We supply rice growers who weed flooded fields without herbicide, mostly by hand and on foot. We want a small unmanned solar weeding robot that floats on the paddy and works while the grower does something else.

1. Volume is 50 a year. Cost to build, parts and labour, should stay within €900.
2. It works where the water is held 100 mm deep over soft mud. It must reach the mud, loosen weed seedlings and cloud the water.
3. It must cover a 1,000 m² plot in one four-hour spell, steering itself, with a radio link to the grower.
4. It must run four hours without sun at an average draw of 18 W, and recharge itself in the field. The supply is 12.8 V, to suit the chargers our growers own.
5. One person carries it along the bank, so the mass limit is 4.5 kg. It must lie in a small pickup: at most 650 mm long and 1,250 mm wide.
6. It will run into banks. Its outermost parts must take 20 N along the direction of travel, and the weeding tools must not scrape the bank.
7. If it grounds on a hard spot, it must stand there under its own weight without lasting damage.
8. A person in wet gloves must be able to stop it with one push of no more than 15 N, wherever the control is touched. It must not start again by itself when power returns.
9. Rain, thrown mud and summer sun must not harm the electrics or cover the solar cells.
10. Worn weeding tools are changed at the field with hand tools, and must not fit the wrong way.

The maker is a general farm-equipment firm. It has machining, sheet metal, welding, woodworking, plastics and electronics assembly, and uses outside foundries, moulders, spring makers, platers and printing services.

---

**What 100 mm of water asks**

The tools must reach more than 100 mm below the surface while the hull stays well off the mud. A mass of about 4.3 kg on a 552 × 276 mm plan sinks 28 mm, and the raked ends make that about 31 mm. That leaves 69 mm under the keel.

**One tool to weed, push and steer**

A propeller towing a chain rake would have to work in those 69 mm, in loose weed. A single roller across the bow could use the whole 1,250 mm width, but it can't steer without a rudder, which does little at walking pace or below. I choose a driven wire brush on each side. The brushes scratch the mud, paddle the boat and steer it by their difference in speed.

The price is an unswept strip under the hull. The bristle rows run from 193 to 440 mm off the centre line, so the strip is 386 mm wide. Three passes 211 mm apart close it, which gives 0.42 m² of new ground per metre travelled. Covering 1,000 m² in four hours then needs 0.165 m/s. The bristle tips reach a radius of 149 mm and move at 0.94 m/s at 60 rpm. I expect about 0.2 m/s from that in open water.

The shaft lies 74 mm above the keel, 43 mm above still water. The tips therefore reach 106 mm down, and the shaft holes in the hull stay above the waterline.

**A foam boat without moulds**

At 50 a year, each €1,000 of tooling costs €20 a machine in the first year, and the hull, lid and two end floats would need four tools. A formed ABS shell, even 2 mm thick, would weigh about 1.4 kg over 0.69 m² before any floor or frame. Routed polystyrene with 12 mm walls needs no tool, and the hull, lid and both floats take 8.2 litres of it. At 150 kg/m³ that would weigh 1.23 kg and bring the robot to about 5.2 kg, 16% over the limit. I take extruded board of 35 kg/m³, which weighs 8.2 × 0.035 = 0.29 kg. The end floats are hollowed from the face that bonds to the hull, so the hull closes their air cells.

Foam can't hold screws or bearings. Plywood bases bonded to the floor carry the drives and the battery, with T-nuts from below.

**Two drives in a 252 mm room**

Each brush has a 37 mm gear motor that gives 0.42 N m at 90 rpm, and 1.4 N m at the 2.5 A current limit. In line with its shaft, the motor and its output would take 95 mm of the 146 mm between the centre line and the outer bearing's face. Both bearings would have to share the last 51 mm. I fold the motor back beside the spindle instead and join the two by gears of 30 and 45 teeth. The motor ends 119 mm from the centre line, 7 mm short of the wall, and the bearings stand 102 mm apart.

At 95% efficiency the brush gets 0.42 × 1.5 × 0.95 = 0.6 N m at 60 rpm, and 2.0 N m at the limit. That is 4 N at the tips in steady work and 13 N in a clump. What the mud really asks must be tested.

The wheel is acetal, so it can run dry on a hard-anodised 7075 pinion. At the limit its teeth carry 2.0 / 0.0225 = 89 N. On 10 mm of width at module 1, with a form factor of 0.39, that is 23 MPa.

The port motor lies aft of its shaft and the starboard one ahead. One motor block, turned half round, therefore serves both sides.

**A spindle that takes the bank on its end**

The 20 N of a bank strike acts 534 mm out, 390 mm beyond the outer bearing. The shaft is a stainless 304 tube, 12 mm outside and 10 inside. It sees 20 × 390 / 88 mm³ = 89 MPa. The outer bearing carries 96 N and the inner one 76 N, little for a 6801's static rating of some 800 N.

Both bearings and the lip seal sit in one turned aluminium sleeve, so the seal runs true whatever the foam and plywood do. Two milled blocks place the sleeve, and elastic sealant fills the 1 mm round it in the wall. A printed bell covers the gap between seal and brush, where weed would wind on.

**Bristles that can be stood on**

Each brush has 36 bristles of 1.5 mm spring wire in six rows of six, swept back on a 100 mm radius.

- **Peak torque on one row:** 2.24 N per wire on a lever of 108 mm gives about 730 MPa.
- **Grounded:** 42 N shared by one row on each side is 3.5 N per wire. On the 59 mm sweep that gives about 620 MPa.

The wire yields at 1,500 MPa, so with whole rows down the robot needs no feet.

The wire's hooked root is moulded into an ASA stub. This is the one mould I accept, because it makes 3,600 stubs a year. The cores have 36 radial, keyed sockets each and are printed in PA12. A stainless dog in the shaft's end drives the core by two flats to port and three to starboard, so a brush fits only its own side and way round.

**Off the bank, and mud off the panel**

A 1.5-litre drink bottle at each shaft end reaches 137 mm beyond the last bristles and 20 mm ahead of the brush. Aft it ends 150 mm from the shaft, just past the brush. A smaller bottle, 228 mm long, with the same reach ahead would stop 90 mm short there, and the brush would scrape when the robot backs into a bank at a slant. The bottle turns freely on an acetal bush, so it doesn't spin with the shaft. A sprung hoop would do the same job, but the bottle floats, costs almost nothing and can be replaced anywhere.

The 20 W panel sits on the lid. A fixed roof wide enough to catch the mud would shut off the brushes from above, so the outer parts are two hinged flaps. They are 5 mm fluted polypropylene and clear the bristle tips by 14 mm. The flap screws leave 8 mm, and the hinge strips' middle screws dip 1 mm into the tips' circle beside the first row, so they must be shortened. I estimate 1 mm of sag, and 7 mm in a gust.

**Stopping, power and cables**

A 12.8 V, 6 Ah lithium iron phosphate pack holds 76.8 Wh, which is 4.3 hours at 18 W. It sits aft, and the controller and charger sit forward. Battery plus runs through a 7.5 A fuse to a latching two-pole switch in the stern post, which cuts the controller and both motors. When power returns, the brushes wait for a radio command.

The switch lies behind a 38 × 76 mm oval button on two pins, guided over 42 mm. With friction of 0.3 and a 5 N switch, a push at the very end takes 5 / (1 − 0.6 × 38/42) = 11 N.

The controller's processor has its own radio and steers by a satellite receiver with compass on top of the post. No cable crosses a moving joint. Two leads enter the lid. The receiver's unplugs at the post, and both have slack to set the lid aside. A membrane vent lets the room breathe, and an aluminium stud under each motor block leads heat through the keel to the water.

**Assembly and service**

1. Bond the floats, post and studs to the hull, then the base with its bearing blocks.
2. Set in the motor blocks with their motors.
3. Build each spindle on the bench and push it in from outside. Tighten the motor block once the sleeve has lined it up, then pin the wheel.
4. Fit the battery, controller and charger, then the brushes and guards.
5. Press on the finished roof and hook its cords under the pegs.

To change a brush, take out two M3 screws, pull off the guard, undo one M8 nut, take off the guard's bush and sleeve and slide the brush off.

**Check against the brief**

- **Cost:** not shown. Routed foam, printed and laser-cut parts, shared blocks and drink bottles serve it, but parts and labour must be priced against the €900.
- **Reaching the mud:** to be tested afloat, as is the weeding effect. New bristles reach 106 mm by calculation, so wear or deeper water of 6 mm uses up the margin, and that rests on an estimated mass. Loaded bristles bend back and reach less, so longer wires must be worked out.
- **1,000 m² in four hours, steering itself, with a radio link:** missed with a plain satellite receiver. The robot needs 0.165 m/s, and more to make up for turns, which is to be tested, and tracks 211 mm apart, and a plain satellite fix can wander more than that. The receiver must therefore be one that takes centimetre corrections from a base on the bank; its size, mass, price and draw have to be worked out. The radio's range over the plot is to be tested.
- **Four hours at 18 W, 12.8 V:** met with a new, full pack, 4.3 hours, and missed once the pack has lost 6% of its capacity. It must grow to 7.5 Ah, which still holds 77 Wh with a fifth gone and adds about 0.15 kg. The four 32700 cells hold 6 Ah, so other cells and room for them have to be worked out. In heavy mud, with both motors at their rated 0.86 A, the motors alone draw 22 W and the pack lasts less than 3.5 hours, so its final size must follow the draw measured in mud. Field charging is provided, but its yield is to be tested.
- **Mass:** not shown until weighed, as the estimate is only 4% under 4.5 kg. Hull 0.29, roof 0.7, flaps 0.33, electrics 1.1, drives 0.9, brushes 0.68 and guards 0.2 make 4.2 kg. Cables, cords and glue add about 0.1, so the robot comes to about 4.3 kg. The larger pack, the new receiver and the other changes named here must share the last 0.2 kg, so the robot must be weighed again with them. The light board is also much weaker than dense foam, and its hold on the cord pegs and the motor base is to be tested.
- **Size:** met, 552 × 1,163 mm of the 650 × 1,250 allowed, and about 13 mm longer over the looped battery lead at the stern.
- **Bank strike:** the shaft meets it at 89 MPa against a yield of 205 MPa, though the guard moves about 5 mm. The printed holder and the bonds in the foam are to be tested. The bottles keep the brushes off a steep bank ahead, alongside and when the robot backs in at a slant, because they reach further than the brush each way. Alongside a bank flatter than about 42°, the lowest tips touch before the bottle, so the guards must reach further out. Straight behind, the stern meets a low bank first. The looped battery lead stands out 13 mm further, about 150 mm above the water, so a higher bank presses on it first. The lead isn't shown to take that and must be moved inside the stern's outline.
- **Hard ground:** met for the wire with a whole row down on each side, at 41% of its yield. A wire yields at 8.4 N, so a stone under one or two on a side can bend them for good, and a stop that takes the weight must be worked out. Both brushes share one axis, so the hull may tip onto an end float. That, uneven ground and the stubs' bond are to be tested.
- **Stop:** 11 N by estimate against 15 N, to be tested. The restart lock lies in the controller's software and is to be tested too.
- **Weather:** to be tested. The resettable motor fuses hold about 0.9 A in a hot box against 0.86 A of rated current, which is a thin margin, so a cut-out that holds more and still ends a stall at 2.5 A must be worked out.
- **Tool change:** met, with a hex key and a spanner, and each brush fits only its own side and way round.

Two weak spots remain. The studs make two bonded holes under water, and there is no drain, so leaked water is tipped out with the lid off. The bonds must be proved tight before release.

**Too loose on its tracks**

Neither the new receiver nor the larger pack is in the model that follows. Its release waits for both, and for the other changes named above.

design.py (build123d, millimetres) builds the pieces and their assembly, and ends with product, the parts list, where each made piece names the folder of its shop programs. Its other words: bodies: what moves as one, the first standing still; joins: how the copies of a body hold; joints: a tree, each at 0 in the pose drawn; stops: copies that meet at the end of a range; couples: gears, screws, belts and cables; cables: drawn only; order: each copy with the way it comes from, and how far; show: about six seconds of the product at work; yearly: how many are made in a year; spec: the ratings, loads, sizes and flows of such a product; drives: what moves each axis; balances: it walks, flies, swims or balances. Part 1 of 3:

FILE: design.py
"""Floating solar paddy weeder: foam hull, two side brushes that weed and paddle, bottle guards, solar roof with two flaps."""
import math

from build123d import *

# The bow points to -x and port is -y. The floor is the mud that the bristle tips sweep.

# Hull; heights count from the keel
KEEL_Z = 66  # 31 under water
BEAM, CABIN_L, CABIN_R = 276, 400, 10
BOW_L, BOW_R, BOW_H, BOW_RAKE = 54, 12, 120, 38
PLATFORM_L, PLATFORM_R, PLATFORM_H, PLATFORM_RAKE = 98, 34, 63, 35
DECK_EDGE_R, BILGE_R = 8, 10
SEAM_H, SEAM_CHAMFER = 142, 1
WALL = 12
ROOM_R, FLOOR_H, STEP_H, BAY_FROM, BAY_TO, SEAT_SINK = 12, 30, 39, -84, 102, 2  # the room: a drive bay with a step at each end
TONGUE_W, TONGUE_H, TONGUE_GRIP = 6, 6, 0.3  # the lid is a push fit on this tongue
GASKET_W, GASKET_T, GASKET_GAP = 3, 4, 2.8  # soft sponge, squeezed by 30%
SUMPS = [(-54, 0, 60, 218), (86, 0, 32, 218), (145, 0, 56, 140), (-135, -30, 62, 88), (-135, 72, 40, 74)]  # x, y, length and width of the wells that lighten the floor and collect leaked water
SIDE_WELLS = [(145, -111, 78, 25), (145, 111, 78, 25), (-135, -106, 94, 32), (-135, 108, 94, 28)]  # beside the walls, only as deep as the bay
BOW_CELL, PLATFORM_CELL, CELL_RIB = [(14, 12, 108), (42, 43, 108)], [(62, 12, 51), (76, 26, 51)], 10  # depth, bottom and top of the sealed air cells, in two steps that follow the rake
ROOM_L, ROOM_W = CABIN_L - 2 * WALL, BEAM - 2 * WALL
SEAM_Z, STEP_Z, PLATFORM_Z = (KEEL_Z + h for h in (SEAM_H, STEP_H, PLATFORM_H))
BASE_Z = KEEL_Z + FLOOR_H - SEAT_SINK
PEG_X, PEG_Z, PEG_D, PEG_FLANGE_D, PEG_HEAD_D, PEG_RIM, PEG_NECK = 97, 198, 8, 15, 12, 1.5, 5

# Lid and roof
LID_H, LID_EDGE_R, LID_TOP_T = 89, 6, 8
LID_LINE_H, LID_LINE_W = 64, 1  # a fine line round the lid
RECESS_Y, RECESS_Z, RECESS_W, RECESS_H, RECESS_R, RECESS_DEPTH = -37, 254, 18, 32, 4, 3  # where the black lead enters
VENT_Z, VENT_D, VENT_BORE, VENT_FLATS, VENT_H = 255, 12, 7, 17, 7  # a membrane vent in the bow wall: a shower's 15 K in five minutes draws 0.3 kPa, a third of what would lift the lid
PLY_T = 9
BATTEN_PITCH, BATTEN_L, BATTEN_W, BATTEN_T, BATTEN_SINK = 165, 492, 18, 6, 1  # they carry the panel and run on under the hinges
CORD_Y, CORD_D = 154, 4
EYE_W, EYE_T, EYE_BARREL_D, EYE_BARREL_L = 9, 1.5, 6, 9  # the cords' crimped ends, under the panel's nuts
ROOF_L, ROOF_W = 400, 950
FLAP_T, FLUTE_WALL, FLUTE_PITCH = 5, 0.5, 7.5  # fluted sheet with its flutes running outboard: of the 14 mm over its brush a flap sags about 1, and 7 in a gust of 100 Pa
PLATE_T, PLATE_W, WINDOW_L, WINDOW_W, WINDOW_R = 1, 496, 146, 326, 15  # the windows cool the panel
SIDE_WINDOW_Y, SIDE_WINDOW_W = 204, 36  # under the hinge strips
PANEL_W, PANEL_T = 356, 2.5
CELL_W, CELL_GAP, CELL_CORNER, CELL_T = 166, 1, 12, 0.3
RIBBONS, RIBBON_PITCH, RIBBON_W, RIBBON_T = 9, 17.3, 1.2, 0.1
JUNCTION_X, JUNCTION_L, JUNCTION_W, JUNCTION_H, TAIL_D, TAIL_L = -110, 40, 30, 4, 10, 16
TAIL_GASKET_D, TAIL_GASKET_T = 20, 3  # sponge, squeezed by a third under the junction box
HINGE_Y, HINGE_GAP = 230, 1
LEAF_W, LEAF_L, LEAF_T, KNUCKLE_R, HINGE_PIN_D, HINGE_SCREW_Y = 20, 36, 1.5, 3, 3, 29
PAD_W, PAD_FROM, PAD_TO, PAD_T = 24, 4, 50, 2
SPACER_D, SPACER_HOLE = 6, 6.1  # a spacer round each hinge screw keeps it from crushing the flutes
STRIP_W, FLUTES = PAD_TO - HINGE_GAP, int(ROOF_L / FLUTE_PITCH)
FLAP_W = ROOF_W / 2 - HINGE_Y - HINGE_GAP
MARKER_X, MARKER_Y, MARKER_W, MARKER_L, FILM_T = -97, 241, 74, 78, 0.5
LID_TOP_Z = SEAM_Z + LID_H
PLATE_Z = LID_TOP_Z - BATTEN_SINK + BATTEN_T
FLAP_Z = PLATE_Z + PLATE_T
HINGE_Z = FLAP_Z + FLAP_T + KNUCKLE_R
FLUTE_XS = [k * FLUTE_PITCH for k in range(-FLUTES // 2 + 1, FLUTES // 2 + 1)]
FLAP_FOLD = 180 - 2 * math.degrees(math.atan((LEAF_T + PAD_T - KNUCKLE_R) / PAD_FROM))
BATTEN_XS, BATTEN_HOLES = (-BATTEN_PITCH, 0, BATTEN_PITCH), (HINGE_SCREW_Y - HINGE_Y, -BATTEN_PITCH, BATTEN_PITCH, HINGE_Y - HINGE_SCREW_Y)
M3_CLEAR, M4_CLEAR, M4_WASHER_D, M4_WASHER_T = 3.4, 4.5, 12, 1

# Brush axis; places along it count outboard from the centre line
SHAFT_X, SHAFT_Z = 22, 140
# The shaft is a stainless tube in two bearings, which share the wall sleeve with the seal. 20 N on a guard bend it by 89 MPa,
# tilt it 9' in the outer bearing, and move it 0.02 at the seal's lip, 0.2 in the cover's neck and 5 at the guard.
SHAFT_D, SHAFT_BORE, SHAFT_FIT, SHAFT_FROM = 12, 10, 0.02, 15
RETAINER_GROOVE_D, RETAINER_GROOVE_W, RETAINER_T = 11.5, 1.1, 1  # DIN 471 ring 12 x 1
BEARING_D, BEARING_W, RING_D, SHOULDER_D, SEAT_GRIP = 21, 5, 15, 19, 0.01  # 6801 bearing in an M7 seat
BLOCK_T, OUTER_BLOCK_T, BLOCK_R, FOOT_HALF, FOOT_H, FOOT_SCREW_X, BLOCK_FILLET = 12, 8, 16, 30, 8, 24, 3.2
INNER_BLOCK, OUTER_BLOCK, SOCKET_DEPTH = 34, 108, 7  # the sleeve passes through the outer block and ends in a socket of the motor block
WEB_T, WEB_R, LIGHT_HOLE, LIGHT_HOLE_Y = 4, 20, 20, -26
BASE_L, BASE_W, BASE_WINDOW, BASE_WINDOW_PITCH, DADO, DADO_PLAY = 74, 246, 42, 77, 2, 0.2
TNUT_D, TNUT_L, TNUT_FLANGE_D, TNUT_FLANGE_T, TNUT_SEAT_D, TNUT_SEAT = 5.5, 5, 14, 1, 15, 1.5
# A stud under each motor block leads the motor's heat through the keel to the water, so that the room warms by about 8 K
STUD_D, STUD_NECK_D, STUD_FLANGE_D, STUD_FLANGE_T, STUD_THREAD_L = 16, 12, 32, 1.5, 10
FOOT_DROP = SHAFT_Z - (BASE_Z + PLY_T - DADO)
MOTOR_AT = INNER_BLOCK + BLOCK_T
SLEEVE_FROM = MOTOR_AT - SOCKET_DEPTH
MODULE, GEAR_TEETH, PINION_TEETH, BACKLASH = 1, 45, 30, 0.15  # an acetal wheel runs dry on a hard pinion; its teeth see 23 MPa at the current limit
GEAR_AT, GEAR_W, GEAR_HUB_D, GEAR_PIN_D, GEAR_PIN_GRIP = 23, 10, 20, 3, 0.1
PINION_GAP, PINION_W, PINION_HUB_D, PINION_HUB_L = 6.5, 11, 18, 6
LOOSE_BORE, END_FLOAT, SET_SCREW_D, SET_SCREW_L, FLAT_DEPTH = 8.2, 0.1, 4, 6, 0.5
GEAR_CENTRES = MODULE * (GEAR_TEETH + PINION_TEETH) / 2
GEAR_HUB_L, GEAR_NOSE_L = GEAR_AT - SHAFT_FROM, SLEEVE_FROM - END_FLOAT - GEAR_AT - GEAR_W
GEAR_PIN_AT, RETAINER_AT = GEAR_AT - GEAR_HUB_L / 2, SLEEVE_FROM + BEARING_W - SHAFT_FROM
# 37 mm gearmotor: 6 mm D-shaft, six M3 on a 31 circle
MOTOR_D, MOTOR_BOX_L, MOTOR_CAN_D, MOTOR_L, MOTOR_OFFSET, MOTOR_PCD = 37, 27, 35, 73, 7, 31
BOSS_D, BOSS_L, OUTPUT_D, OUTPUT_L, OUTPUT_FIT = 12, 6, 6, 22, 0.03
MOTOR_PLUG_AT, MOTOR_PLUG_R = 6, 22
MOTOR_HOLES = [(MOTOR_OFFSET + MOTOR_PCD / 2 * math.cos(math.radians(a)), MOTOR_PCD / 2 * math.sin(math.radians(a))) for a in range(30, 360, 60)]
MOTOR_FOOT_SCREWS = [(-FOOT_SCREW_X, BLOCK_T / 2), (FOOT_SCREW_X, (BLOCK_T - WEB_T) / 2)]
OUTER_FOOT_SCREWS = [(-FOOT_SCREW_X, OUTER_BLOCK_T / 2), (FOOT_SCREW_X, OUTER_BLOCK_T / 2)]
FOOT_SCREWS = [(x, INNER_BLOCK + z) for x, z in MOTOR_FOOT_SCREWS] + [(x, OUTER_BLOCK + z) for x, z in OUTER_FOOT_SCREWS]
NUTS, STUDS = ([(s * x, -s * z) for s in (1, -1) for x, z in screws] for screws in (FOOT_SCREWS[:1] + FOOT_SCREWS[2:], FOOT_SCREWS[1:2]))  # on the base
SLEEVE_D, SLEEVE_FIT, SLEEVE_WAIST_D, SLEEVE_LAND, SLEEVE_RAMP = 25, 0.03, 22, 2, 5
SLEEVE_HOLE, SLEEVE_FLANGE_D, SLEEVE_FLANGE_T, SPIGOT_L = 27, 36, 3, 11  # the blocks place the sleeve; elastic sealant fills the 1 mm round it in the wall
SEAL_D, SEAL_W, SEAL_SEAT, SEAL_GRIP = 22, 5, 5.5, 0.25  # H8 seat for a rubber-covered 12 x 22 x 5 lip seal, which is sold so much oversize
SLEEVE_TO = BEAM / 2 + SLEEVE_FLANGE_T + SPIGOT_L
OUTER_BEARING = SLEEVE_TO - SEAL_SEAT - BEARING_W - 0.5
BOND = 0.2  # glue line on a diameter
COVER_D, COVER_L, COVER_T, NECK_BORE, NECK_L, NECK_T = 90, 48, 1.5, 29, 10, 2.7
BARB, BARB_AT, BARB_SLOPE, GROOVE_W = 0.65, 7, 35, 3  # the barbs' backs slope, so that the cover pulls out of the sleeve's groove with about 40 N
FINGERS, FINGER_L, FINGER_ANGLE, FINGER_SLIT = 3, 22, 60, 1.5

# Brush: twelve stations of three bristles, every other one turned half a step
CORE_D, BRUSH_FROM, BRUSH_TO, BOSS_TO = 26, 154, 458.5, 15
FIRST_STATION, STATIONS, STATION_PITCH, PER_STATION, BRUSH_ANGLE = 193, 12, 22.5, 3, 33
CORE_WALL, CORE_HUB_L, CORE_PLAY = 1.6, 6, 0.3
STUB_D, STUB_FROM, STUB_TO = 5, 8, 44
KEY_D, KEY_OFFSET, STUB_LEAD = 3.8, 2.6, 0.5  # a stub's pear-shaped foot goes into its socket one way only, down to the floor
WIRE_D, WIRE_FROM, WIRE_TO, WIRE_R, WIRE_ANGLE, WIRE_TIP = 1.5, 14, 45, 100, 63, 5
HOOK_R, HOOK_ANGLE, HOOK_L = 3, 45, 3  # the wire's root, moulded into the foot
CORE_HOLES = [(FIRST_STATION + k * STATION_PITCH, (j + k % 2 / 2) * 360 / PER_STATION) for k in range(STATIONS) for j in range(PER_STATION)]
# A dog, welded into the shaft's end, seals it and drives the brush by its flats: two to port and three to starboard, so that a brush goes on only its own side and way round
DOG_FIT, DOG_SPIGOT_L, DOG_COLLAR_L, DOG_FLAT_L, DOG_FLAT_R, DOG_FLATS = 0.1, 10, 3, 10, 4.5, (2, 3)
DOG_BORE, DOG_BORE_L, TIP_D, TIP_TO, THREAD_PITCH, THREAD_L = 7, 17, 8, 487, 1.25, 14  # M8 tip
SHAFT_TO = BRUSH_TO - DOG_FLAT_L - DOG_COLLAR_L

# Guard
WASHER_T, PIVOT_D, PIVOT_L, PIVOT_PLAY = 1.6, 13, 14, 0.3
GUARD_BUSH_D, GUARD_TUBE_D, GUARD_FLATS = 28, 33, 32
GUARD_AT, CLIP_D, CLIP_W, CLIP_SLIT = 534, 95, 42, 12
BOTTLE_D, BOTTLE_L, BOTTLE_WALL, BOTTLE_BASE, SHOULDER_L, HEEL_L = 88, 318, 0.5, 150, 48, 30  # held near its middle, it covers the brush ahead and aft
BOTTLE_NECK_D, BOTTLE_NECK_L, NECK_RING_D, CAP_D, CAP_L = 26, 23, 33, 31, 18
WAIST_W, WAIST_DEPTH, BEAD_W = 8, 1.8, 3.4  # the holder's slit ring springs open, and its bead snaps into the bottle's waist
CAP_T, CAP_PITCH, CAP_THREAD_L = 1.5, 2.7, 18
PIVOT_AT = BRUSH_TO + WASHER_T
GUARD_SCREW_AT = PIVOT_AT + PIVOT_L / 2

# Stern post with the stop button and the navigation receiver, and the fuse holder beside it
POST_L, POST_W, POST_H, POST_R, POST_WALL, POST_GAP = 58, 56, 171, 5, 1.6, 0.5
POST_X = CABIN_L / 2 + POST_GAP + POST_L / 2
POST_BACK, POST_TOP_Z = POST_X + POST_L / 2, PLATFORM_Z + POST_H
CHANNEL_W, CHANNEL_H, CHANNEL_DEPTH = 22, 48, 3
BUTTON_Z, BUTTON_W, BUTTON_H, BUTTON_RIM, BUTTON_CROWN, BUTTON_TRAVEL = 186, 38, 76, 2, 4, 2
BUTTON_CLEAR, BUTTON_SOCKET, BUTTON_GAP = 0.8, 6.5, 1.5  # room left behind the button at the end of its stroke, its hold on the plunger, and the gap round it that lets silt out
GUIDE_D, GUIDE_L, GUIDE_Z, GUIDE_HOLD, GUIDE_PLAY = 4, 50, 23, 5.5, 0.3  # two pins run 42 deep in the post: a push on the button's very end takes 11 N
WELL_DEPTH, SWITCH_D, SWITCH_THREAD_L, SWITCH_L, SWITCH_FLANGE_T, PLUNGER_D = 7, 16, 10, 24, 2, 8  # M16 x 1 panel switch
SWITCH_NUT, SWITCH_NUT_T, BLADE_Y, BLADE_Z, BLADE_L, PLUG_L, PLUG_GRIP = 19, 4, 3.5, 3, 4, 9, 0.06  # its nut, its four blades and their keyed plug
DUCT_Z, DUCT_D, DUCT_BORE, DUCT_FLANGE_D = BUTTON_Z, 30, 27, 37  # in line with the switch: its nut, a socket spanner and its plug reach it from the room
POLE_D, LEAD_D, CABLE_D, PAIR_Y = 3, 4, 4.5, 1  # single cores, the two outside leads and the sheathed cables; where the two-core cable lies in the duct
POST_CAP_T, POST_SCREW_X, POST_SCREW_Y = 4, 24, 23
POST_LIP, POST_BOSS_R, POST_GASKET_T, POST_GASKET_GAP = 4, 4.5, 1, 0.8  # rubber under the cap, squeezed by a fifth
POST_CAP_Z = POST_TOP_Z + POST_GASKET_GAP
RECEIVER_L, RECEIVER_W, RECEIVER_H, RECEIVER_NECK, LEAD_NUT_D, LEAD_NUT_L = 56, 38, 11, 10, 9, 6
SADDLE_W, SADDLE_H, SADDLE_T, SADDLE_BORE, SADDLE_X, SADDLE_Z = 23, 42, 1.5, CABLE_D, 231, 245
SADDLE_PAD, SADDLE_LEAF_T, SADDLE_MOUTH, SADDLE_LEAD = 7, 1.2, 3, 1  # the lower wing springs from its bonded pad, and the cable snaps in under the upper one
LEAD_HOLE, GROMMET_BORE, RED_X, RED_Z = 7, LEAD_D - 0.4, 242, 262
FUSE_Y, FUSE_Z, FUSE_T, FUSE_W, FUSE_H, FUSE_STEM_Z = -90, 214, 12, 26, 40, 198
LEAD_Y = -POST_W / 2 - 5.5

# Battery on the rear step
BATTERY_X, BATTERY_L, BATTERY_W, BATTERY_H, BATTERY_R = 145, 72, 134, 36, 6  # four 32700 cells side by side
TRAY_L, TRAY_W, TRAY_POCKET, TRAY_LEDGE, STRAP_SCREW_Y = 82, 194, 3, 8, 82
STRAP_W, STRAP_T, STRAP_R, STRAP_SPAN, STRAP_L = 18, 1.5, 1.5, 137, 180
CUSHION_L, CUSHION_GAP = 100, GASKET_GAP
BATTERY_Z = STEP_Z + PLY_T - TRAY_POCKET
STRAP_RISE = BATTERY_H - TRAY_POCKET + CUSHION_GAP

# Controller and charger on the front step
BOX_X, BOX_Y, BOX_L, BOX_W, BOX_H, BOX_R, BOX_WALL, BOX_SINK = -135, -30, 82, 108, 46, 10, 1.6, 4
BOX_SCREW_X, BOX_SCREW_Y, BOX_COVER_T, BOX_GASKET_T, BOX_GASKET_GAP = 35, 48, 3, 3, 2
BOX_BOSS_R, BOX_SEAT_R, BOX_EAVES = 4, 6.5, 1.5  # the gasket seats all round each screw
GLAND_D, GLAND_PITCH, GLAND_H, GLAND_NUT, GLAND_NUT_T = 12, 20, 34, 17, 5  # M12 x 1.5 glands
GLAND_SEAL_D, GLAND_SEAL_T, GLAND_SEAL_GAP = 17, 1.5, 1.2  # their sealing washers, squeezed by a fifth
BOARD_L, BOARD_W, BOARD_T, BOARD_H, BOARD_HOLE, BOARD_HOLE_X, BOARD_HOLE_Y, SOCKET_X = 60, 82, 1.6, 9, 3.2, 26, 36, 12
INSERT_D, INSERT_L, INSERT_DEPTH = 4, 4, 6.5
CHARGER_X, CHARGER_Y, CHARGER_L, CHARGER_W, CHARGER_H, CHARGER_SOCKET = -135, 68, 64, 40, 16, 20
BOX_Z = STEP_Z - BOX_SINK
SOCKET_YS = [(k - 1.5) * GLAND_PITCH for k in range(4)]

UP = (Align.CENTER, Align.CENTER, Align.MIN)
DOWN = (Align.CENTER, Align.CENTER, Align.MAX)


def corners(x, y):
    return [(i * x, j * y) for i in (-1, 1) for j in (-1, 1)]


def half_section(*points):
    """Radii and heights of a round piece."""
    with BuildSketch(Plane.XZ) as section:
        with BuildLine():
            Polyline(*points, close=True)
        make_face()
    return section.sketch


def ring_section(bore, outside, length, chamfer):
    a, b = bore / 2, outside / 2
    return half_section((a + chamfer, 0), (b - chamfer, 0), (b, chamfer), (b, length - chamfer), (b - chamfer, length), (a + chamfer, length), (a, length - chamfer), (a, chamfer))


def teeth(count):
    """Involute spur teeth, 20 degrees, with one tooth on +x."""
    pitch, angle = MODULE * count / 2, math.radians(20)
    base, root, tip = pitch * math.cos(angle), pitch - 1.25 * MODULE, pitch + MODULE
    involute = lambda a: math.tan(a) - a
    half = lambda r: (math.pi * MODULE / 2 - BACKLASH) / (2 * pitch) + involute(angle) - involute(math.acos(min(base / r, 1)))
    at = lambda r, a: (r * math.cos(a), r * math.sin(a))
    radii, step = (root, pitch, tip), 2 * math.pi / count
    with BuildSketch() as outline:
        with BuildLine():
            for k in range(count):
                rising, falling = [at(r, k * step - half(r)) for r in radii], [at(r, k * step + half(r)) for r in radii[::-1]]
                ThreePointArc(*rising)
                Line(rising[-1], falling[0])
                ThreePointArc(*falling)
                Line(falling[-1], at(root, (k + 1) * step - half(root)))
        make_face()
    return outline.sketch


# Hull and lid
def midship_section():
    with BuildSketch(Plane.YZ) as section:
        RectangleRounded(BEAM, 2 * SEAM_H, BILGE_R, align=(Align.CENTER, Align.MIN))
    return section.sketch


def hull_pockets():
    """Centre, length, width, corner radius and floor height of the room and of what is sunk into it."""
    return [(0, 0, ROOM_L, ROOM_W, ROOM_R, STEP_H), ((BAY_FROM + BAY_TO) / 2, 0, BAY_TO - BAY_FROM, ROOM_W, ROOM_R, FLOOR_H),
            (SHAFT_X, 0, BASE_L + 1, BASE_W + 1, ROOM_R + 0.5, FLOOR_H - SEAT_SINK), (BOX_X, BOX_Y, BOX_L + 1, BOX_W + 1, BOX_R + 0.5, STEP_H - BOX_SINK),
            *[(*well, ROOM_R, FLOOR_H) for well in SIDE_WELLS], *[(*sump, ROOM_R, WALL) for sump in SUMPS],
            *[(SHAFT_X, k * BASE_WINDOW_PITCH, BASE_WINDOW, BASE_WINDOW, ROOM_R, WALL) for k in (-1, 0, 1)]]


def hull_holes():
    """Mouth, direction and diameter of the holes for the wall sleeves, cord pegs, post duct and fuse holder."""
    sides = [((x, s * BEAM / 2, z - KEEL_Z), (0, -s, 0), d) for s in (-1, 1) for x, z, d in ((SHAFT_X, SHAFT_Z, SLEEVE_HOLE), (-PEG_X, PEG_Z, PEG_D), (PEG_X, PEG_Z, PEG_D))]
    return sides + [((CABIN_L / 2, y, z - KEEL_Z), (-1, 0, 0), d) for y, z, d in ((0, DUCT_Z, DUCT_D), (FUSE_Y, FUSE_STEM_Z, LEAD_HOLE))]


def make_hull():
    with BuildPart() as hull:
        with BuildSketch():
            RectangleRounded(CABIN_L, BEAM, CABIN_R)
        extrude(amount=SEAM_H)
        chamfer(hull.edges().group_by(Axis.Z)[-1], SEAM_CHAMFER)
        Box(CABIN_L, BEAM, PLATFORM_H, align=UP)
        Box(CABIN_L / 2, BEAM, BOW_H, align=(Align.MAX, Align.CENTER, Align.MIN))
        extrude(midship_section(), amount=CABIN_L, both=True, mode=Mode.INTERSECT)
        with BuildSketch(Plane.XY.offset(SEAM_H)):
            RectangleRounded(ROOM_L + 2 * TONGUE_W, ROOM_W + 2 * TONGUE_W, ROOM_R + TONGUE_W)
        extrude(amount=TONGUE_H)
        chamfer(hull.edges().group_by(Axis.Z)[-1], SEAM_CHAMFER)
        for x, y, length, width, radius, floor in hull_pockets():
            with BuildSketch(Plane.XY.offset(floor)), Locations((x, y)):
                RectangleRounded(length, width, radius)
            extrude(amount=SEAM_H, mode=Mode.SUBTRACT)
        for at, along, d in hull_holes():
            with Locations(Plane(at, z_dir=along)):
                Cylinder(d / 2, WALL, align=UP, mode=Mode.SUBTRACT)
        with Locations(*[Location((SHAFT_X + x, y, 0), (180, 0, 0)) for x, y in STUDS]):
            CounterBoreHole((STUD_D + BOND) / 2, (STUD_FLANGE_D + BOND) / 2, STUD_FLANGE_T, FLOOR_H)
    return hull.part


def air_cells(bottom, top):
    """Two pockets with a rib between them, which the hull's end wall closes."""
    width = (ROOM_W - CELL_RIB) / 2
    with BuildSketch(Plane.YZ) as cells:
        with Locations(*[(s * (width + CELL_RIB) / 2, (bottom + top) / 2) for s in (-1, 1)]):
            RectangleRounded(width, top - bottom, ROOM_R)
    return cells.sketch


def make_float(length, corner, height, rake, cell):
    with BuildPart() as block:
        with BuildSketch(Plane.XZ) as side:
            Polygon((0, 0), (length - rake, 0), (length, rake), (length, height), (0, height), align=None)
            fillet(side.vertices().group_by(Axis.X)[-1].sort_by(Axis.Y)[-1], DECK_EDGE_R)
        extrude(amount=BEAM / 2, both=True)
        with BuildSketch():
            RectangleRounded(2 * length, BEAM, corner)
        extrude(amount=height, mode=Mode.INTERSECT)
        extrude(midship_section(), amount=length, mode=Mode.INTERSECT)
        for depth, bottom, top in cell:
            extrude(air_cells(bottom, top), amount=depth, mode=Mode.SUBTRACT)
    return block.part


BOW, PLATFORM = (BOW_L, BOW_R, BOW_H, BOW_RAKE, BOW_CELL), (PLATFORM_L, PLATFORM_R, PLATFORM_H, PLATFORM_RAKE, PLATFORM_CELL)


def make_bow_float():
    return make_float(*BOW)


def make_stern_platform():
    return make_float(*PLATFORM)


def make_lid():
    with BuildPart() as lid:
        with BuildSketch():
            RectangleRounded(CABIN_L, BEAM, CABIN_R)
        extrude(amount=LID_H)
        fillet(lid.edges().group_by(Axis.Z)[-1], LID_EDGE_R)
        chamfer(lid.edges().group_by(Axis.Z)[0], SEAM_CHAMFER)
        with BuildSketch():
            rebate = TONGUE_W - TONGUE_GRIP
            RectangleRounded(ROOM_L + 2 * rebate, ROOM_W + 2 * rebate, ROOM_R + rebate)
        extrude(amount=TONGUE_H + GASKET_GAP, mode=Mode.SUBTRACT)
        with BuildSketch():
            RectangleRounded(ROOM_L, ROOM_W, ROOM_R)
        extrude(amount=LID_H - LID_TOP_T, mode=Mode.SUBTRACT)
        with Locations(*[(x, 0, LID_H) for x in BATTEN_XS]):
            Box(BATTEN_W + BOND, BEAM, BATTEN_SINK, align=DOWN, mode=Mode.SUBTRACT)
        with Locations((JUNCTION_X, 0, LID_H)):
            Cylinder(TAIL_D / 2, LID_TOP_T, align=DOWN, mode=Mode.SUBTRACT)
        with Locations(Plane((CABIN_L / 2, LEAD_Y, SADDLE_Z - SEAM_Z), z_dir=(-1, 0, 0))):
            Cylinder(LEAD_HOLE / 2, WALL, align=UP, mode=Mode.SUBTRACT)
        with BuildSketch(Plane.YZ.offset(CABIN_L / 2)), Locations((RECESS_Y, RECESS_Z - SEAM_Z)):
            RectangleRounded(RECESS_W, RECESS_H, RECESS_R)
        extrude(amount=-RECESS_DEPTH, mode=Mode.SUBTRACT)
        with Locations(Plane((-CABIN_L / 2, 0, VENT_Z - SEAM_Z), z_dir=(1, 0, 0))):
            Cylinder((VENT_D + BOND) / 2, WALL, align=UP, mode=Mode.SUBTRACT)
        with BuildSketch(Plane.XY.offset(LID_LINE_H)):
            RectangleRounded(CABIN_L + 2, BEAM + 2, CABIN_R + 1)
            RectangleRounded(CABIN_L - LID_LINE_W, BEAM - LID_LINE_W, CABIN_R - LID_LINE_W / 2, mode=Mode.SUBTRACT)
        extrude(amount=LID_LINE_W, mode=Mode.SUBTRACT)
    return lid.part


def make_vent():
    """The membrane lies under the cap, behind its six ports."""
    with BuildPart() as vent:
        with BuildSketch():
            RegularPolygon(VENT_FLATS / 2, 6, major_radius=False)
        extrude(amount=2.5)
        Cylinder(VENT_FLATS / 2 - 0.5, VENT_H, align=UP)
        Cylinder(VENT_D / 2, WALL, align=DOWN)
        with Locations((0, 0, VENT_H - 2)):
            Cylinder(VENT_BORE / 2, VENT_H + WALL, align=DOWN, mode=Mode.SUBTRACT)
            with PolarLocations(VENT_FLATS / 4, 6):
                Box(VENT_FLATS / 2, 2.5, 1.5, align=DOWN, mode=Mode.SUBTRACT)
    return vent.part


def make_lid_gasket():
    with BuildPart() as gasket:
        with BuildSketch():
            for grow, mode in ((TONGUE_W + GASKET_W, Mode.ADD), (TONGUE_W - GASKET_W, Mode.SUBTRACT)):
                RectangleRounded(ROOM_L + grow, ROOM_W + grow, ROOM_R + grow / 2, mode=mode)
        extrude(amount=GASKET_T)
    return gasket.part


def make_cord_peg():
    r, flange, head, neck = (PEG_D - BOND) / 2, PEG_FLANGE_D / 2, PEG_HEAD_D / 2, PEG_RIM + PEG_NECK
    with BuildPart() as peg:
        revolve(half_section((0, -WALL), (r - 0.5, -WALL), (r, 0.5 - WALL), (r, 0), (flange, 0), (flange, PEG_RIM), (r, PEG_RIM), (r, neck), (head, neck), (head, neck + PEG_RIM), (0, neck + PEG_RIM)), Axis.Z)
    return peg.part


# Roof
def make_batten():
    with BuildPart() as batten:
        with BuildSketch():
            RectangleRounded(BATTEN_W, BATTEN_L, 4)
            with Locations(*[(0, y) for y in BATTEN_HOLES]):
                Circle(M4_CLEAR / 2, mode=Mode.SUBTRACT)
        extrude(amount=BATTEN_T)
    return batten.part


def make_cord_eye():
    reach = BATTEN_PITCH - CORD_Y
    with BuildPart() as eye:
        with BuildSketch():
            SlotCenterPoint((0, reach / 2), (0, reach), EYE_W)
            Circle(M4_CLEAR / 2, mode=Mode.SUBTRACT)
        extrude(amount=EYE_T)
        with Locations((0, reach, EYE_T)):
            Cylinder(EYE_BARREL_D / 2, EYE_BARREL_L, align=UP)
            Cylinder(CORD_D / 2, EYE_BARREL_L, align=UP, mode=Mode.SUBTRACT)
    return eye.part


def make_tail_gasket():
    with BuildPart() as gasket:
        Cylinder(TAIL_GASKET_D / 2, TAIL_GASKET_T, align=UP)
        Hole(TAIL_D / 2)
    return gasket.part


def make_top_plate():
    with BuildPart() as plate:
        with BuildSketch():
            RectangleRounded(ROOF_L, PLATE_W, 2)
            with GridLocations(BATTEN_PITCH, 0, 2, 1):
                RectangleRounded(WINDOW_L, WINDOW_W, WINDOW_R, mode=Mode.SUBTRACT)
            with Locations(*corners(BATTEN_PITCH / 2, SIDE_WINDOW_Y)):
                RectangleRounded(WINDOW_L, SIDE_WINDOW_W, WINDOW_R, mode=Mode.SUBTRACT)
            with Locations(*corners(BATTEN_PITCH, BATTEN_PITCH), *[(x, s * (HINGE_Y - HINGE_SCREW_Y)) for x in BATTEN_XS for s in (-1, 1)]):
                Circle(M4_CLEAR / 2, mode=Mode.SUBTRACT)
        extrude(amount=PLATE_T)
    return plate.part


def hinged_sheet(width):
    """A sheet that starts beside the hinge line, with a hole for each leaf."""
    with BuildSketch() as sheet:
        with Locations((0, HINGE_GAP + width / 2)):
            RectangleRounded(ROOF_L, width, 1)
        with Locations(*[(x, HINGE_SCREW_Y) for x in BATTEN_XS]):
            Circle(SPACER_HOLE / 2, mode=Mode.SUBTRACT)
    return sheet.sketch


def make_fluted(width):
    with BuildPart() as sheet:
        extrude(hinged_sheet(width), amount=FLAP_T)
        with BuildSketch(Plane.XZ), Locations(*[(x, FLAP_T / 2) for x in FLUTE_XS]):
            Rectangle(FLUTE_PITCH - FLUTE_WALL, FLAP_T - 2 * FLUTE_WALL)
        extrude(amount=-width - 2 * HINGE_GAP, mode=Mode.SUBTRACT)
    return sheet.part


def make_hinge_strip():
    return make_fluted(STRIP_W)


def make_flap():
    return make_fluted(FLAP_W)


def make_hinge_pad():
    with BuildPart() as pad:
        with BuildSketch():
            with Locations((0, (PAD_FROM + PAD_TO) / 2)):
                RectangleRounded(PAD_W, PAD_TO - PAD_FROM, 2)
            SlotCenterPoint((0, 0), (0, HINGE_SCREW_Y), M4_CLEAR, mode=Mode.SUBTRACT)
        extrude(amount=PAD_T)
    return pad.part


def make_marker():
    with BuildPart() as marker:
        with BuildSketch() as triangle:
            Polygon((-MARKER_W / 2, 0), (MARKER_W / 2, 0), (0, MARKER_L), align=None)
            fillet(triangle.vertices(), 1)
        extrude(amount=FILM_T)
    return marker.part


def make_hinge_half(fixed):
    way, middle = -1 if fixed else 1, LEAF_W / 2
    with BuildPart() as half:
        with Locations((0, way * LEAF_L / 2, -KNUCKLE_R)):
            Box(LEAF_W, LEAF_L, LEAF_T, align=UP)
        Cylinder(KNUCKLE_R, LEAF_W, rotation=(0, 90, 0))
        with Locations(*([(0, 0, 0)] if fixed else [(-middle, 0, 0), (middle, 0, 0)])):
            Box(middle + 0.2, 2 * KNUCKLE_R + 3, 2 * KNUCKLE_R + 1, mode=Mode.SUBTRACT)
        Cylinder(HINGE_PIN_D / 2 - 0.04 * fixed, LEAF_W, rotation=(0, 90, 0), mode=Mode.ADD if fixed else Mode.SUBTRACT)
        with Locations((0, way * HINGE_SCREW_Y, 0)):
            Hole(M4_CLEAR / 2)
    return half.part


def make_panel_back():
    with BuildPart() as back:
        with BuildSketch():
            RectangleRounded(PANEL_W, PANEL_W, 4)
            with Locations(*corners(BATTEN_PITCH, BATTEN_PITCH)):
                Circle(M4_CLEAR / 2, mode=Mode.SUBTRACT)
        extrude(amount=PANEL_T)
        with Locations((JUNCTION_X, 0, 0)):
            Box(JUNCTION_L, JUNCTION_W, JUNCTION_H, align=DOWN)
            Cylinder((TAIL_D - BOND) / 2, JUNCTION_H + TAIL_L, align=DOWN)
    return back.part


def make_solar_cell():
    with BuildPart() as cell:
        Box(CELL_W, CELL_W, CELL_T, align=UP)
        chamfer(cell.edges().filter_by(Axis.Z), CELL_CORNER)
    return cell.part


def make_ribbon():
    with BuildPart() as ribbon:
        Box(RIBBON_W, 2 * CELL_W + CELL_GAP, RIBBON_T, align=UP)
    return ribbon.part


# Drive; x points from the brush shaft to its motor, y up, z outboard
def block_places():
    """Middle and thickness of the four blocks, across the hull."""
    return [(s * (z + t / 2), t) for s in (-1, 1) for z, t in ((INNER_BLOCK, BLOCK_T), (OUTER_BLOCK, OUTER_BLOCK_T))]


def make_motor_base():
    with BuildPart() as base:
        with BuildSketch():
            RectangleRounded(BASE_L, BASE_W, ROOM_R)
            with GridLocations(0, BASE_WINDOW_PITCH, 1, 3):
                RectangleRounded(BASE_WINDOW, BASE_WINDOW, 8, mode=Mode.SUBTRACT)
            with Locations(*STUDS):
                Circle((STUD_NECK_D + BOND) / 2, mode=Mode.SUBTRACT)
        extrude(amount=PLY_T)
        for y, thickness in block_places():
            with Locations((0, y, PLY_T)):
                Box(BASE_L, thickness + DADO_PLAY, DADO, align=DOWN, mode=Mode.SUBTRACT)
        with Locations(*[Location((x, y, 0), (180, 0, 0)) for x, y in NUTS]):
            CounterBoreHole(TNUT_D / 2, TNUT_SEAT_D / 2, TNUT_SEAT)
    return base.part


STUD_SHOULDER, STUD_L = BASE_Z - KEEL_Z, SHAFT_Z - FOOT_DROP - KEEL_Z


def make_keel_stud():
    r, neck, flange = STUD_D / 2, STUD_NECK_D / 2, STUD_FLANGE_D / 2
    with BuildPart() as stud:
        revolve(half_section((0, 0), (flange, 0), (flange, STUD_FLANGE_T), (r, STUD_FLANGE_T), (r, STUD_SHOULDER - 0.5), (r - 0.5, STUD_SHOULDER), (neck, STUD_SHOULDER), (neck, STUD_L - 0.5), (neck - 0.5, STUD_L), (0, STUD_L)), Axis.Z)
        with Locations((0, 0, STUD_L)):
            Hole(2, STUD_THREAD_L)  # M4, blind, so that the keel stays tight
            Hole(3.3 / 2, STUD_THREAD_L + 3)
    return stud.part


def block_outline(motor):
    """A foot with an arch round the sleeve; with a motor, an arm runs on round its face."""
    top, centre = FOOT_H - FOOT_DROP, GEAR_CENTRES + MOTOR_OFFSET
    with BuildSketch() as outline:
        with BuildLine():
            foot = [(-BLOCK_R, 0), (-BLOCK_R, top), (-FOOT_HALF, top), (-FOOT_HALF, -FOOT_DROP), (FOOT_HALF, -FOOT_DROP), (FOOT_HALF, top)]
            if motor:
                lean = math.degrees(math.asin((WEB_R - BLOCK_R) / centre))
                brace = math.degrees(math.atan2(top, FOOT_HALF - centre) + math.acos(WEB_R / math.hypot(top, FOOT_HALF - centre)))
                big = CenterArc((centre, 0), WEB_R, brace, 90 + lean - brace)
                small = CenterArc((0, 0), BLOCK_R, 90 + lean, 90 - lean)
                Polyline(*foot, big @ 0)
                Line(big @ 1, small @ 0)
            else:
                Polyline(*foot, (BLOCK_R, top), (BLOCK_R, 0))
                CenterArc((0, 0), BLOCK_R, 0, 180)
        make_face()
        fillet([v for v in outline.vertices() if abs(v.Y - top) < 0.01 and (motor and v.X > 0 or abs(v.X) < FOOT_HALF - 1)], BLOCK_FILLET)
        with Locations((0, LIGHT_HOLE_Y)):
            Circle(LIGHT_HOLE / 2, mode=Mode.SUBTRACT)
    return outline.sketch


def sleeve_socket(thickness, depth):
    """H7, entered from outboard. Its floor stops the sleeve and shuts the inner bearing in."""
    seat, floor = SLEEVE_D / 2, thickness - depth
    lip = [(SHOULDER_D / 2, 0), (SHOULDER_D / 2, floor)] if floor else []
    return half_section((0, 0), *lip, (seat, floor), (seat, thickness - 0.4), (seat + 0.4, thickness), (0, thickness))


def web_relief():
    """Room for the pinion in front of the motor's web."""
    with BuildSketch() as relief:
        with Locations((BLOCK_R, FOOT_H - FOOT_DROP)):
            RectangleRounded(2 * GEAR_CENTRES, 2 * FOOT_DROP, BLOCK_FILLET, align=Align.MIN)
    return relief.sketch


def make_bearing_block():
    with BuildPart() as block:
        extrude(block_outline(False), amount=OUTER_BLOCK_T, dir=(0, 0, 1))
        revolve(sleeve_socket(OUTER_BLOCK_T, OUTER_BLOCK_T), Axis.Z, mode=Mode.SUBTRACT)
        with Locations(*[Location((x, -FOOT_DROP, z), (-90, 0, 0)) for x, z in OUTER_FOOT_SCREWS]):
            Cylinder(M4_CLEAR / 2, FOOT_H + 1, align=UP, mode=Mode.SUBTRACT)
    return block.part


def make_motor_block():
    with BuildPart() as block:
        extrude(block_outline(True), amount=BLOCK_T, dir=(0, 0, 1))
        revolve(sleeve_socket(BLOCK_T, SOCKET_DEPTH), Axis.Z, mode=Mode.SUBTRACT)
        extrude(web_relief(), amount=BLOCK_T - WEB_T, mode=Mode.SUBTRACT)
        with Locations((GEAR_CENTRES, 0)):
            Hole(BOSS_D / 2)
            with Locations(*MOTOR_HOLES):
                Hole(M3_CLEAR / 2)
        with Locations(*[Location((x, -FOOT_DROP, z), (-90, 0, 0)) for x, z in MOTOR_FOOT_SCREWS]):
            Cylinder(M4_CLEAR / 2, FOOT_H + 1, align=UP, mode=Mode.SUBTRACT)
    return block.part


def wheel_blank(count, width, hub_d, hub_l, bore, nose_l=0):
    tip, hub, r, end, nose = MODULE * (count + 2) / 2, hub_d / 2, bore / 2, width + hub_l, RING_D / 2
    front = [(nose - 0.3, -nose_l), (nose, 0.3 - nose_l), (nose, 0)] if nose_l else []
    return half_section((r + 0.3, -nose_l), *front, (tip + 1, 0), (tip + 1, width), (hub, width), (hub, end - 0.5), (hub - 0.5, end), (r + 0.3, end), (r, end - 0.3), (r, 0.3 - nose_l))


def make_gear():
    """Its nose and the retaining ring hold the shaft endwise, on either side of the inner bearing."""
    with BuildPart() as gear:
        revolve(wheel_blank(GEAR_TEETH, GEAR_W, GEAR_HUB_D, GEAR_HUB_L, SHAFT_D, GEAR_NOSE_L), Axis.Z)
        extrude(teeth(GEAR_TEETH), amount=GEAR_W + GEAR_HUB_L, both=True, mode=Mode.INTERSECT)
        with Locations(Location((0, 0, GEAR_W + GEAR_HUB_L / 2), (-90, 0, 0))):
            Hole((GEAR_PIN_D - GEAR_PIN_GRIP) / 2)
    return gear.part


def make_pinion():
    with BuildPart() as pinion:
        revolve(wheel_blank(PINION_TEETH, PINION_W, PINION_HUB_D, PINION_HUB_L, OUTPUT_D), Axis.Z)
        extrude(teeth(PINION_TEETH), amount=PINION_W + PINION_HUB_L, dir=(0, 0, 1), mode=Mode.INTERSECT)
        with Locations(Location((0, 0, PINION_W + PINION_HUB_L / 2), (-90, 0, 0))):
            Cylinder(SET_SCREW_D / 2, PINION_HUB_D / 2, align=UP, mode=Mode.SUBTRACT)
    return pinion.part


def make_ring(bore, outside, length, chamfer=0.3):
    with BuildPart() as ring:
        revolve(ring_section(bore, outside, length, chamfer), Axis.Z)
    return ring.part


def make_shaft():
    r, end, bore, length, groove = (SHAFT_D - SHAFT_FIT) / 2, SHAFT_D / 2 - 0.5, SHAFT_BORE / 2, SHAFT_TO - SHAFT_FROM, RETAINER_GROOVE_D / 2
    with BuildPart() as shaft:
        revolve(half_section((bore, 0), (end, 0), (r, 0.5), (r, length - 0.5), (end, length), (bore, length)), Axis.Z)
        revolve(half_section((groove, RETAINER_AT), (SHAFT_D, RETAINER_AT), (SHAFT_D, RETAINER_AT + RETAINER_GROOVE_W), (groove, RETAINER_AT + RETAINER_GROOVE_W)), Axis.Z, mode=Mode.SUBTRACT)
        with Locations(Location((0, 0, GEAR_PIN_AT - SHAFT_FROM), (-90, 0, 0))):
            Hole(GEAR_PIN_D / 2)
    return shaft.part


def dog_section(flats, play=0):
    with BuildSketch() as section:
        Circle((SHAFT_D + play) / 2)
        with PolarLocations(DOG_FLAT_R + play / 2, flats, 90):
            Rectangle(SHAFT_D, 2 * SHAFT_D, align=(Align.MIN, Align.CENTER), mode=Mode.SUBTRACT)
    return section.sketch


def make_dog(flats):
    r, spigot, tip, step, end = (SHAFT_D - DOG_FIT) / 2, (SHAFT_BORE - DOG_FIT) / 2, TIP_D / 2, BRUSH_TO - SHAFT_TO, TIP_TO - SHAFT_TO
    with BuildPart() as dog:
        revolve(half_section((0, -DOG_SPIGOT_L), (spigot - 0.5, -DOG_SPIGOT_L), (spigot, 0.5 - DOG_SPIGOT_L), (spigot, 0), (r - 0.5, 0), (r, 0.5), (r, step - 0.5), (r - 0.5, step), (tip, step), (tip, end - 1), (tip - 1, end), (0, end)), Axis.Z)
        with BuildSketch(Plane.XY.offset(DOG_COLLAR_L)), PolarLocations(DOG_FLAT_R, flats, 90):
            Rectangle(SHAFT_D, SHAFT_D, align=(Align.MIN, Align.CENTER))
        extrude(amount=DOG_FLAT_L, mode=Mode.SUBTRACT)
        with Locations((0, 0, -DOG_SPIGOT_L)):
            Cylinder(DOG_BORE / 2, DOG_BORE_L, align=UP, mode=Mode.SUBTRACT)
    return dog.part


def make_drive_dog():
    return make_dog(DOG_FLATS[0])


def make_starboard_dog():
    return make_dog(DOG_FLATS[1])


def sleeve_waist():
    """Diameters and places between the two blocks."""
    size, start, end = SLEEVE_D - SLEEVE_FIT, MOTOR_AT + SLEEVE_LAND, OUTER_BLOCK - SLEEVE_LAND
    return [(size, start), (SLEEVE_WAIST_D, start + SLEEVE_RAMP), (SLEEVE_WAIST_D, end - SLEEVE_RAMP), (size, end)]


def make_wall_sleeve():
    """Both bearings and the seal lie in this one piece; z counts from the centre line."""
    body, spigot, flange, seat, bore, seal = (SLEEVE_D - SLEEVE_FIT) / 2, NECK_BORE / 2 - 0.15, SLEEVE_FLANGE_D / 2, (BEARING_D - SEAT_GRIP) / 2, SHOULDER_D / 2, SEAL_D / 2
    wall, face = BEAM / 2, BEAM / 2 + SLEEVE_FLANGE_T
    outside = [(body - 0.5, SLEEVE_FROM), (body, SLEEVE_FROM + 0.5), *[(d / 2, z) for d, z in sleeve_waist()], (body, wall), (flange, wall), (flange, face), (spigot, face), (spigot, SLEEVE_TO - 1), (spigot - 1, SLEEVE_TO)]
    inside = [(seal + 0.5, SLEEVE_TO), (seal, SLEEVE_TO - 0.5), (seal, SLEEVE_TO - SEAL_SEAT), (seat + 0.3, SLEEVE_TO - SEAL_SEAT), (seat, SLEEVE_TO - SEAL_SEAT - 0.3), (seat, OUTER_BEARING), (bore, OUTER_BEARING),
              (bore, SLEEVE_FROM + BEARING_W), (seat, SLEEVE_FROM + BEARING_W), (seat, SLEEVE_FROM + 0.3), (seat + 0.3, SLEEVE_FROM)]
    with BuildPart() as sleeve:
        revolve(half_section(*outside, *inside), Axis.Z)
        revolve(half_section((spigot - 1, wall + BARB_AT - GROOVE_W), (flange, wall + BARB_AT - GROOVE_W), (flange, wall + BARB_AT), (spigot - 1, wall + BARB_AT)), Axis.Z, mode=Mode.SUBTRACT)
    return sleeve.part


def make_outer_ring():
    with BuildPart() as ring:
        Cylinder(BEARING_D / 2, BEARING_W, align=UP)
        with Locations((0, 0, 0), (0, 0, BEARING_W)):
            Cylinder(SHOULDER_D / 2 - 0.2, 0.6, mode=Mode.SUBTRACT)  # its seals lie below the faces
        Hole(RING_D / 2 + 0.05)
    return ring.part


def make_retaining_ring():
    with BuildPart() as ring:
        with BuildSketch():
            with Locations((0, -0.4)):
                Circle(RETAINER_GROOVE_D / 2 + 1.4)
            with Locations((-2.4, 6.7), (2.4, 6.7)):
                Circle(1.7)
                Circle(0.8, mode=Mode.SUBTRACT)
            Circle(RETAINER_GROOVE_D / 2, mode=Mode.SUBTRACT)
            Rectangle(1.6, SHAFT_D, align=(Align.CENTER, Align.MIN), mode=Mode.SUBTRACT)
        extrude(amount=RETAINER_T)
    return ring.part


def make_weed_cover():
    bore, neck, rim, crown = NECK_BORE / 2, NECK_BORE / 2 + NECK_T, COVER_D / 2, COVER_L - NECK_L
    with BuildPart() as cover:
        with BuildSketch(Plane.XZ):
            with BuildLine():
                RadiusArc((rim, 0), (neck, crown), -rim)
                Line((neck, crown), (neck, crown - COVER_T - 0.2))
                RadiusArc((neck, crown - COVER_T - 0.2), (rim - COVER_T, 0), rim - COVER_T)
                Line((rim - COVER_T, 0), (rim, 0))
            make_face()
        revolve(axis=Axis.Z)
        start, crest = SLEEVE_FLANGE_T + 0.5, BARB_AT - BARB / math.tan(math.radians(BARB_SLOPE))
        revolve(half_section((bore + 0.4, start), (neck, start), (neck, COVER_L - 0.5), (neck - 0.5, COVER_L), (bore, COVER_L), (bore, start + 0.4)), Axis.Z)
        barb = half_section((bore + 0.4, start), (bore + 1, start), (bore + 1, BARB_AT), (bore, BARB_AT), (bore - BARB, crest), (bore - BARB, crest - 0.6))
        for k in range(FINGERS):
            revolve(Rot(0, 0, k * 360 / FINGERS) * barb, Axis.Z, FINGER_ANGLE)
        for side in (0, FINGER_ANGLE):
            with PolarLocations(bore, FINGERS, side):
                Box(3 * NECK_T, FINGER_SLIT, FINGER_L + start, align=UP, mode=Mode.SUBTRACT)
    return cover.part


def make_gearmotor():
    with BuildPart() as motor:
        with Locations((MOTOR_OFFSET, 0, 0)):
            Cylinder(MOTOR_D / 2, MOTOR_BOX_L, align=DOWN)
            Cylinder(MOTOR_CAN_D / 2, MOTOR_L, align=DOWN)
        with Locations((MOTOR_OFFSET, 0, MOTOR_PLUG_AT - MOTOR_L)):
            Box(14, MOTOR_PLUG_R, 6, align=(Align.CENTER, Align.MAX, Align.CENTER))  # keyed six-way plug
        Cylinder(BOSS_D / 2 - 0.02, BOSS_L, align=UP)
        with Locations((0, 0, BOSS_L)):
            Cylinder(OUTPUT_D / 2, 2 * BOSS_L, align=DOWN, mode=Mode.SUBTRACT)
        with Locations(*MOTOR_HOLES):
            Cylinder(1.5, 6, align=DOWN, mode=Mode.SUBTRACT)
    return motor.part


def make_motor_output():
    with BuildPart() as output:
        with Locations((0, 0, OUTPUT_L)):
            Cylinder((OUTPUT_D - OUTPUT_FIT) / 2, OUTPUT_L + BOSS_L - 0.1, align=DOWN)
        with Locations((0, OUTPUT_D / 2, BOSS_L + 0.5)):
            Box(OUTPUT_D, 2 * FLAT_DEPTH, OUTPUT_L, align=UP, mode=Mode.SUBTRACT)
    return output.part


def make_lip_seal():
    r, outside = SHAFT_D / 2, (SEAL_D + SEAL_GRIP) / 2
    with BuildPart() as seal:
        revolve(half_section((outside, 0), (outside, SEAL_W), (outside - 1.5, SEAL_W), (outside - 1.5, 1.5), (r + 1.6, 1.5), (r + 1.2, 4.4), (r + 0.4, 4.4), (r - 0.1, 3.6), (r + 0.5, 1.5), (r + 0.5, 0)), Axis.Z)
    return seal.part

# Brush; a stub stands along x, and its wire sweeps back toward -y
def foot_section(x, grow=0, flip=0):
    """A stub's foot, with its key on the side to which the wire sweeps."""
    big, small, side = STUB_D / 2 + grow, KEY_D / 2 + grow, 1 if flip else -1
    lean = math.degrees(math.asin((big - small) / KEY_OFFSET))
    with BuildSketch(Plane.YZ.offset(x)) as foot:
        with BuildLine():
            heel = CenterArc((0, 0), big, 90 - side * lean, side * (180 + 2 * lean))
            toe = CenterArc((side * KEY_OFFSET, 0), small, 90 - side * lean, -side * (180 - 2 * lean))
            Line(heel @ 0, toe @ 0)
            Line(heel @ 1, toe @ 1)
        make_face()
    return foot.sketch


def make_core(flats, flip):
    """z counts from the centre line. The core slides over the shaft, up to the ends of the dog's flats."""
    start, end, floor, play = BRUSH_FROM, BRUSH_TO - CORE_PLAY / 2, SHAFT_TO + DOG_COLLAR_L + CORE_PLAY / 2, BOND / 2
    r, room, bore = CORE_D / 2, CORE_D / 2 - CORE_WALL, (SHAFT_D + CORE_PLAY) / 2
    with BuildPart() as boss:
        extrude(foot_section(bore - 1, play + CORE_WALL, flip), amount=BOSS_TO - bore + 1, dir=(1, 0, 0))
    with BuildPart() as socket:
        extrude(foot_section(STUB_FROM, play, flip), amount=BOSS_TO - STUB_FROM, dir=(1, 0, 0))
        loft([foot_section(BOSS_TO - STUB_LEAD, play, flip), foot_section(BOSS_TO, play + STUB_LEAD, flip)])
    places = [Pos(0, 0, z) * Rot(0, 0, a) for z, a in CORE_HOLES]
    with BuildPart() as core:
        revolve(Rot(0, 0, 90 / PER_STATION) * half_section((0, start), (r - 0.5, start), (r, start + 0.5), (r, end - 0.5), (r - 0.5, end), (0, end), (0, SHAFT_TO), (room, SHAFT_TO), (room, start + CORE_HUB_L), (0, start + CORE_HUB_L)), Axis.Z)
        add([place * boss.part for place in places])
        add([place * socket.part for place in places], mode=Mode.SUBTRACT)
        revolve(half_section((0, start), (bore + 1, start), (bore, start + 1), (bore, floor), (0, floor)), Axis.Z, mode=Mode.SUBTRACT)
        extrude(Pos(0, 0, floor) * dog_section(flats, CORE_PLAY), amount=DOG_FLAT_L, mode=Mode.SUBTRACT)
    return core.part


def make_brush_core():
    return make_core(DOG_FLATS[0], 0)


def make_starboard_core():
    return make_core(DOG_FLATS[1], 180)


HOOK_TURN = math.radians(HOOK_ANGLE)
HOOK_START = (WIRE_FROM - HOOK_R * math.sin(HOOK_TURN) - HOOK_L * math.cos(HOOK_TURN), -HOOK_R * (1 - math.cos(HOOK_TURN)) - HOOK_L * math.sin(HOOK_TURN), 0)
HOOK_WAY = (math.cos(HOOK_TURN), math.sin(HOOK_TURN), 0)


def make_bristle():
    with BuildPart() as bristle:
        with BuildLine() as path:
            leg = PolarLine(HOOK_START, HOOK_L, HOOK_ANGLE)
            hook = JernArc(leg @ 1, leg % 1, HOOK_R, -HOOK_ANGLE)
            root = Line(hook @ 1, (WIRE_TO, 0))
            curve = JernArc(root @ 1, root % 1, WIRE_R, -WIRE_ANGLE)
            Line(curve @ 1, curve @ 1 + (curve % 1) * WIRE_TIP)
        with BuildSketch(Plane(HOOK_START, z_dir=HOOK_WAY)):
            Circle(WIRE_D / 2)
        sweep(path=path.wire())
    return bristle.part


def stub_form():
    with BuildPart() as form:
        loft([foot_section(STUB_FROM, -STUB_LEAD), foot_section(STUB_FROM + STUB_LEAD)])
        extrude(foot_section(STUB_FROM + STUB_LEAD), amount=BOSS_TO - STUB_FROM - STUB_LEAD, dir=(1, 0, 0))
        with BuildSketch(Plane.YZ.offset(BOSS_TO)):
            Circle(STUB_D / 2)
        extrude(amount=STUB_TO - BOSS_TO)
    return form.part


def make_bristle_stub():
    form, wire = stub_form(), make_bristle()
    with BuildPart() as stub:
        add(form)
        add(wire, mode=Mode.SUBTRACT)
    return stub.part


# Guard
def make_pivot_sleeve():
    return make_ring(LOOSE_BORE, PIVOT_D - PIVOT_PLAY, PIVOT_L, 0.2)


def make_guard_bush():
    with BuildPart() as bush:
        revolve(ring_section(PIVOT_D, GUARD_BUSH_D, PIVOT_L - PIVOT_PLAY, 0.5), Axis.Z)
        with Locations(Location((0, 0, (PIVOT_L - PIVOT_PLAY) / 2), (0, 90, 0))):
            Hole(1.5)  # M3 from each side
    return bush.part


def make_guard_holder():
    tube_l, bore = GUARD_AT - PIVOT_AT, BOTTLE_D / 2
    with BuildPart() as holder:
        with Locations((0, 0, -tube_l)):
            Cylinder(GUARD_TUBE_D / 2, tube_l, align=UP)
            Box(GUARD_FLATS, GUARD_TUBE_D, tube_l, align=UP, mode=Mode.INTERSECT)
        Cylinder(bore + 1, CLIP_W, rotation=(0, 90, 0), mode=Mode.SUBTRACT)
        revolve(Rot(0, 90, 0) * Pos(0, 0, -CLIP_W / 2) * ring_section(2 * bore, CLIP_D, CLIP_W, 0.8), Axis.X)
        crest, foot = bore - WAIST_DEPTH, BEAD_W / 2 + WAIST_DEPTH
        revolve(Rot(0, 90, 0) * half_section((crest, -BEAD_W / 2), (bore, -foot), (bore + 1, -foot), (bore + 1, foot), (bore, foot), (crest, BEAD_W / 2)), Axis.X)
        Box(CLIP_W, CLIP_SLIT, CLIP_D, align=UP, mode=Mode.SUBTRACT)
        seat, depth = GUARD_BUSH_D / 2 + 0.1, PIVOT_L - PIVOT_PLAY / 2 - tube_l
        revolve(half_section((0, -tube_l), (seat + 0.6, -tube_l), (seat, 0.6 - tube_l), (seat, depth), (seat - 2, depth), (seat - 2, 0), (0, 0)), Axis.Z, mode=Mode.SUBTRACT)
        with Locations(Location((0, 0, PIVOT_L / 2 - tube_l), (0, 90, 0))):
            Hole(M3_CLEAR / 2)
    return holder.part


def bottle_section(inset):
    r, neck, top = BOTTLE_D / 2 - inset, BOTTLE_NECK_D / 2 - 4 * inset, BOTTLE_L - BOTTLE_NECK_L
    with BuildSketch(Plane.XZ) as section:
        with BuildLine():
            Polyline((neck, top), (neck, BOTTLE_L), (0, BOTTLE_L), (0, 5 + inset), (14, 5 + inset), (20, inset))
            Bezier((20, inset), (r - 4, inset), (r, 8), (r, HEEL_L))
            waist = [(r - sunk, BOTTLE_BASE + s * (WAIST_W / 2 - sunk)) for s in (-1, 1) for sunk in (0, WAIST_DEPTH)[::-s]]
            Polyline((r, HEEL_L), *waist, (r, top - SHOULDER_L))
            Bezier((r, top - SHOULDER_L), (r, top - SHOULDER_L / 2), (r - 11, top - 8 - inset), (neck, top))
        make_face()
    return section.sketch


def valley_section(inset):
    """One of the five valleys between the bottle's feet."""
    with BuildSketch(Plane((BOTTLE_D / 2 - 9, 0, 5), x_dir=(0, 1, 0), z_dir=(-4, 0, -3))) as section:
        with Locations((0, 5)):
            Ellipse(6.5 + inset, 13 + inset)
    return section.sketch


def make_bottle():
    solids = []
    for inset in (0, BOTTLE_WALL):
        with BuildPart() as form:
            revolve(bottle_section(inset), Axis.Z)
            for k in range(5):
                extrude(Rot(0, 0, 72 * k) * valley_section(inset), amount=26, both=True, mode=Mode.SUBTRACT)
        solids.append(form.part)
    with BuildPart() as bottle:
        add(solids[0])
        with Locations((0, 0, BOTTLE_L - BOTTLE_NECK_L + 3)):
            Cylinder(NECK_RING_D / 2, 1.5, align=UP)
        add(solids[1], mode=Mode.SUBTRACT)
    return bottle.part
